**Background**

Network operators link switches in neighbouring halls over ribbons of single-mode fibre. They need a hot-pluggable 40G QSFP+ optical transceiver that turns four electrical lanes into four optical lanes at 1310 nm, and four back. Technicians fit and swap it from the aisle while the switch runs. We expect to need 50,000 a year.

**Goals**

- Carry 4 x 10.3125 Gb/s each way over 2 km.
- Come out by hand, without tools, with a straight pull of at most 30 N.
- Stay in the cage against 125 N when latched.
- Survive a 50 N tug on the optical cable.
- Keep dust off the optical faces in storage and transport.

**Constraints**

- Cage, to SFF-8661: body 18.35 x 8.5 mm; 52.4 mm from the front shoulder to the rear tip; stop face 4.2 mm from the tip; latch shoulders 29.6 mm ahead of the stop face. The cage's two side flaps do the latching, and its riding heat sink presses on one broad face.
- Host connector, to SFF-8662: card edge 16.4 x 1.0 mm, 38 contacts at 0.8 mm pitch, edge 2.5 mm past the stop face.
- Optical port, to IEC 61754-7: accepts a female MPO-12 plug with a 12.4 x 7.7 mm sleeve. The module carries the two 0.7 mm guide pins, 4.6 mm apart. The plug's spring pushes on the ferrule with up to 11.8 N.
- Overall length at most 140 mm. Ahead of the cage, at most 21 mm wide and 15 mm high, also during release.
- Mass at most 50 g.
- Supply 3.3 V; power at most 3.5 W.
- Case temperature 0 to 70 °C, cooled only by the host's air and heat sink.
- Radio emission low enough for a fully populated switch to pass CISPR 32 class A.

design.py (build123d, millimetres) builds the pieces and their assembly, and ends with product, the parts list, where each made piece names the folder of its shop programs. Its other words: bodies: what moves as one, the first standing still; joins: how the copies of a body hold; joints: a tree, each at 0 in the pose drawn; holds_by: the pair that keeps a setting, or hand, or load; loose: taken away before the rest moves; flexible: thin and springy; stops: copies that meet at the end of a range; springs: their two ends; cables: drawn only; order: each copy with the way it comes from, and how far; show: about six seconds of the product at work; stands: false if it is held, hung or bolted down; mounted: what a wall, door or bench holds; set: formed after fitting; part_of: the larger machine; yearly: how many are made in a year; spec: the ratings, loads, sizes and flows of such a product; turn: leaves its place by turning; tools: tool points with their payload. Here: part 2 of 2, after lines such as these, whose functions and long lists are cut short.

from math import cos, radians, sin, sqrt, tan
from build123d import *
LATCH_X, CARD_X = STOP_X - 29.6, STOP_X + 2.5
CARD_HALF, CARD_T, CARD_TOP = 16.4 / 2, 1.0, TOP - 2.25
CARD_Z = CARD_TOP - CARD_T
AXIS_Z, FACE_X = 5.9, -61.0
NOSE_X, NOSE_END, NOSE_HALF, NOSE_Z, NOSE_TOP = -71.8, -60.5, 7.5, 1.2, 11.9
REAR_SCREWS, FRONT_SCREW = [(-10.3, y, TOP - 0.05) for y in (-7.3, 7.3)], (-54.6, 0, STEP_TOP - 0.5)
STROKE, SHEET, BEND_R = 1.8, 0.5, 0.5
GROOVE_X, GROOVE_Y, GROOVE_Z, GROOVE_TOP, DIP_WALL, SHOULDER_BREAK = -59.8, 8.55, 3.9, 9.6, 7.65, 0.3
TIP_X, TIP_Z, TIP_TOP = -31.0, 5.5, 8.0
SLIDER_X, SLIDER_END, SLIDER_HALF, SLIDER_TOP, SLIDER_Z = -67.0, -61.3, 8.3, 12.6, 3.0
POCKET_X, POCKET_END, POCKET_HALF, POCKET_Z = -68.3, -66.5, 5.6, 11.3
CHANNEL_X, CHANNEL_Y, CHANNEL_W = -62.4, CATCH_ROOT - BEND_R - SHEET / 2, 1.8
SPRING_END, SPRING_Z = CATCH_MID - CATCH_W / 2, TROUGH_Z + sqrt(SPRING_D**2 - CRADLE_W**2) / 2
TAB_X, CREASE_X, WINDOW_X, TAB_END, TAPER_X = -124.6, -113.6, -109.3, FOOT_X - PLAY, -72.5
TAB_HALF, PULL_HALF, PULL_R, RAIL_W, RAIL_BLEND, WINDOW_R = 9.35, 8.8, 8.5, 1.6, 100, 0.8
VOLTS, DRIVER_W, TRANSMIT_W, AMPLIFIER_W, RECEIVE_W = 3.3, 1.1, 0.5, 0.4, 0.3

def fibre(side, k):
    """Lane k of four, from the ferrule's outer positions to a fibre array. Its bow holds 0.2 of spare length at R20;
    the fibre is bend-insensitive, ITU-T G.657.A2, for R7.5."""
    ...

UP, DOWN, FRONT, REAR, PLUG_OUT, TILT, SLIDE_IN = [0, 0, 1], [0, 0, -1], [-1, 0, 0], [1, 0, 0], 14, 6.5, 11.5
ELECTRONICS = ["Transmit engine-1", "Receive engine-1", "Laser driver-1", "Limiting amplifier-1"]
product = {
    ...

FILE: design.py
    "joins": [["Label-1", "Cover-1", "glue"],
              *[[f"Thermal pad-{n}", half, "glue"] for n, half in ((1, "Shell-1"), (2, "Shell-1"), (3, "Cover-1"))],  # they stick by their own tack
              *[[f"Seam gasket-{n}", "Cover-1", "glue"] for n in (1, 2)],
              ["Circuit board-1", "Shell-1", "glue"],  # epoxy at the side keys holds it down on its seats
              # after the reflow, a jig slides each engine along its lands until its fibres have their bow; the box is then bonded and the tails soldered
              *[[part, "Circuit board-1", "solder"] for part in ELECTRONICS],
              *[[part, "Circuit board-1", "glue"] for part in ELECTRONICS[:2]],
              *[["Pull tab-1", f"Cheek-{n}", "overmould"] for n in (1, 2)],
              *[[f"{pin}-{n}", "Latch slider-1", "stake"] for pin in ("Rivet", "Stud") for n in (1, 2)]],
    "joints": [{"name": "release", "type": "slide", "on": "frame", "moves": "slider", "at": [SLIDER_END, 0, AXIS_Z], "axis": FRONT, "range": [0, STROKE]},
               {"name": "plug", "type": "slide", "on": "frame", "moves": "plug", "at": [NOSE_X, 0, AXIS_Z], "axis": FRONT, "range": [0, PLUG_OUT], "loose": True,
                "holds_by": ["Dust plug-1", "MPO receptacle-1"]}],
    "stops": [{"joint": "release", "at": at, "between": ["Latch slider-1", "Shell-1"]} for at in (0, STROKE)],  # the upper lugs meet the cover likewise
    "springs": [{"copy": f"Return spring-{n}", "from": ["frame", [POCKET_X, s * CHANNEL_Y, SPRING_Z]], "to": ["slider", [SPRING_END, s * CHANNEL_Y, SPRING_Z]]}
                for n, s in ((1, -1), (2, 1))],
    "cables": [fibre(side, k) for side in (-1, 1) for k in range(4)],
    "order": [{"put": ["Shell-1"]},
              {"put": ["Thermal pad-1", "Thermal pad-2"], "from": UP, "travel": 12},
              {"group": "optics", "steps": [{"put": ["Circuit board-1"]}, {"put": ELECTRONICS, "from": DOWN, "travel": 6}, {"put": ["MT ferrule-1"], "from": DOWN, "travel": 6},
                                            {"put": ["Guide pin-1", "Guide pin-2"], "from": REAR, "travel": 14}, {"put": ["Pin keeper-1"], "from": UP, "travel": 5}]},
              # board and ferrule go in as one, card edge raised: the ferrule slides under the bridge, then the board swings down onto its keys
              {"put": ["@optics"], "turn": {"at": [FRONT_SCREW[0], 0, CARD_Z + CARD_T / 2], "axis": [0, -1, 0], "angle": TILT},
               "path": [[SLIDE_IN, 0, SLIDE_IN * tan(radians(TILT))], [0, 0, 12]]},
              {"put": ["MPO receptacle-1"], "from": FRONT, "travel": 20},
              {"put": ["Retaining fork-1"], "from": UP, "travel": 12},
              {"put": ["Backing clip-1"], "from": UP, "travel": 12},
              {"put": ["Return spring-1", "Return spring-2"], "from": UP, "travel": 5},
              # the tab is moulded round the cheeks, not pushed on
              {"group": "release", "steps": [{"put": ["Cheek-1", "Cheek-2"]}, {"put": ["Pull tab-1"], "from": FRONT, "travel": 12},
                                             {"put": ["Latch slider-1"], "from": REAR, "travel": 10},
                                             *[{"put": [f"Rivet-{n}", f"Stud-{n}"], "from": [0, s, 0], "travel": 4} for n, s in ((1, -1), (2, 1))]]},
              {"put": ["@release"], "from": UP, "travel": 16},
              {"group": "cover", "steps": [{"put": ["Cover-1"]}, {"put": ["Seam gasket-1", "Seam gasket-2", "Thermal pad-3"], "from": DOWN, "travel": 5}]},
              {"put": ["@cover"], "from": UP, "travel": 10},
              {"put": ["Rear screw-1", "Rear screw-2", "Front screw-1"], "from": UP, "travel": 12},
              {"put": ["Label-1"], "from": UP, "travel": 5},
              {"put": ["Dust plug-1"], "from": FRONT, "travel": 14}],
    "show": [{"move": {"plug": PLUG_OUT}, "seconds": 1.5}, {"move": {"release": STROKE}, "seconds": 1}, {"move": {"release": 0}, "seconds": 0.5},
             {"move": {"release": STROKE}, "seconds": 1}, {"move": {"release": 0}, "seconds": 0.5}, {"move": {"plug": 0}, "seconds": 1.5}],
    "stands": False, "mounted": ["Shell-1"], "part_of": "network switch",

    "spec": {"size": [-TAB_X, 2 * TAB_HALF, SLIDER_TOP], "grams": 42, "volts": VOLTS, "watts": 2.5,
             "mates": [["Shell-1", "QSFP module"], ["MPO receptacle-1", "MPO adapter"], ["MT ferrule-1", "MT ferrule"]],
             "swap": {"pull": FRONT, "grip": "Pull tab-1", "release": "release", "tools": False},
             # the 30 N is shared by both arms, and the cage's 125 N by the latch shoulders of shell and cover; the 50 N is a tug on the cable
             "loads": [{"joint": "release", "newtons": 30}, {"on": "Pull tab-1", "newtons": 30, "way": FRONT},
                       {"on": "MT ferrule-1", "newtons": 11.8, "way": REAR}, {"on": "MPO receptacle-1", "newtons": 50, "way": FRONT},
                       *[{"on": half, "newtons": 125, "way": REAR, "at": [LATCH_X, GROOVE_Y, z]} for half, z in (("Shell-1", (GROOVE_Z + TIP_Z) / 2), ("Cover-1", (TIP_TOP + GROOVE_TOP) / 2))]]},
}
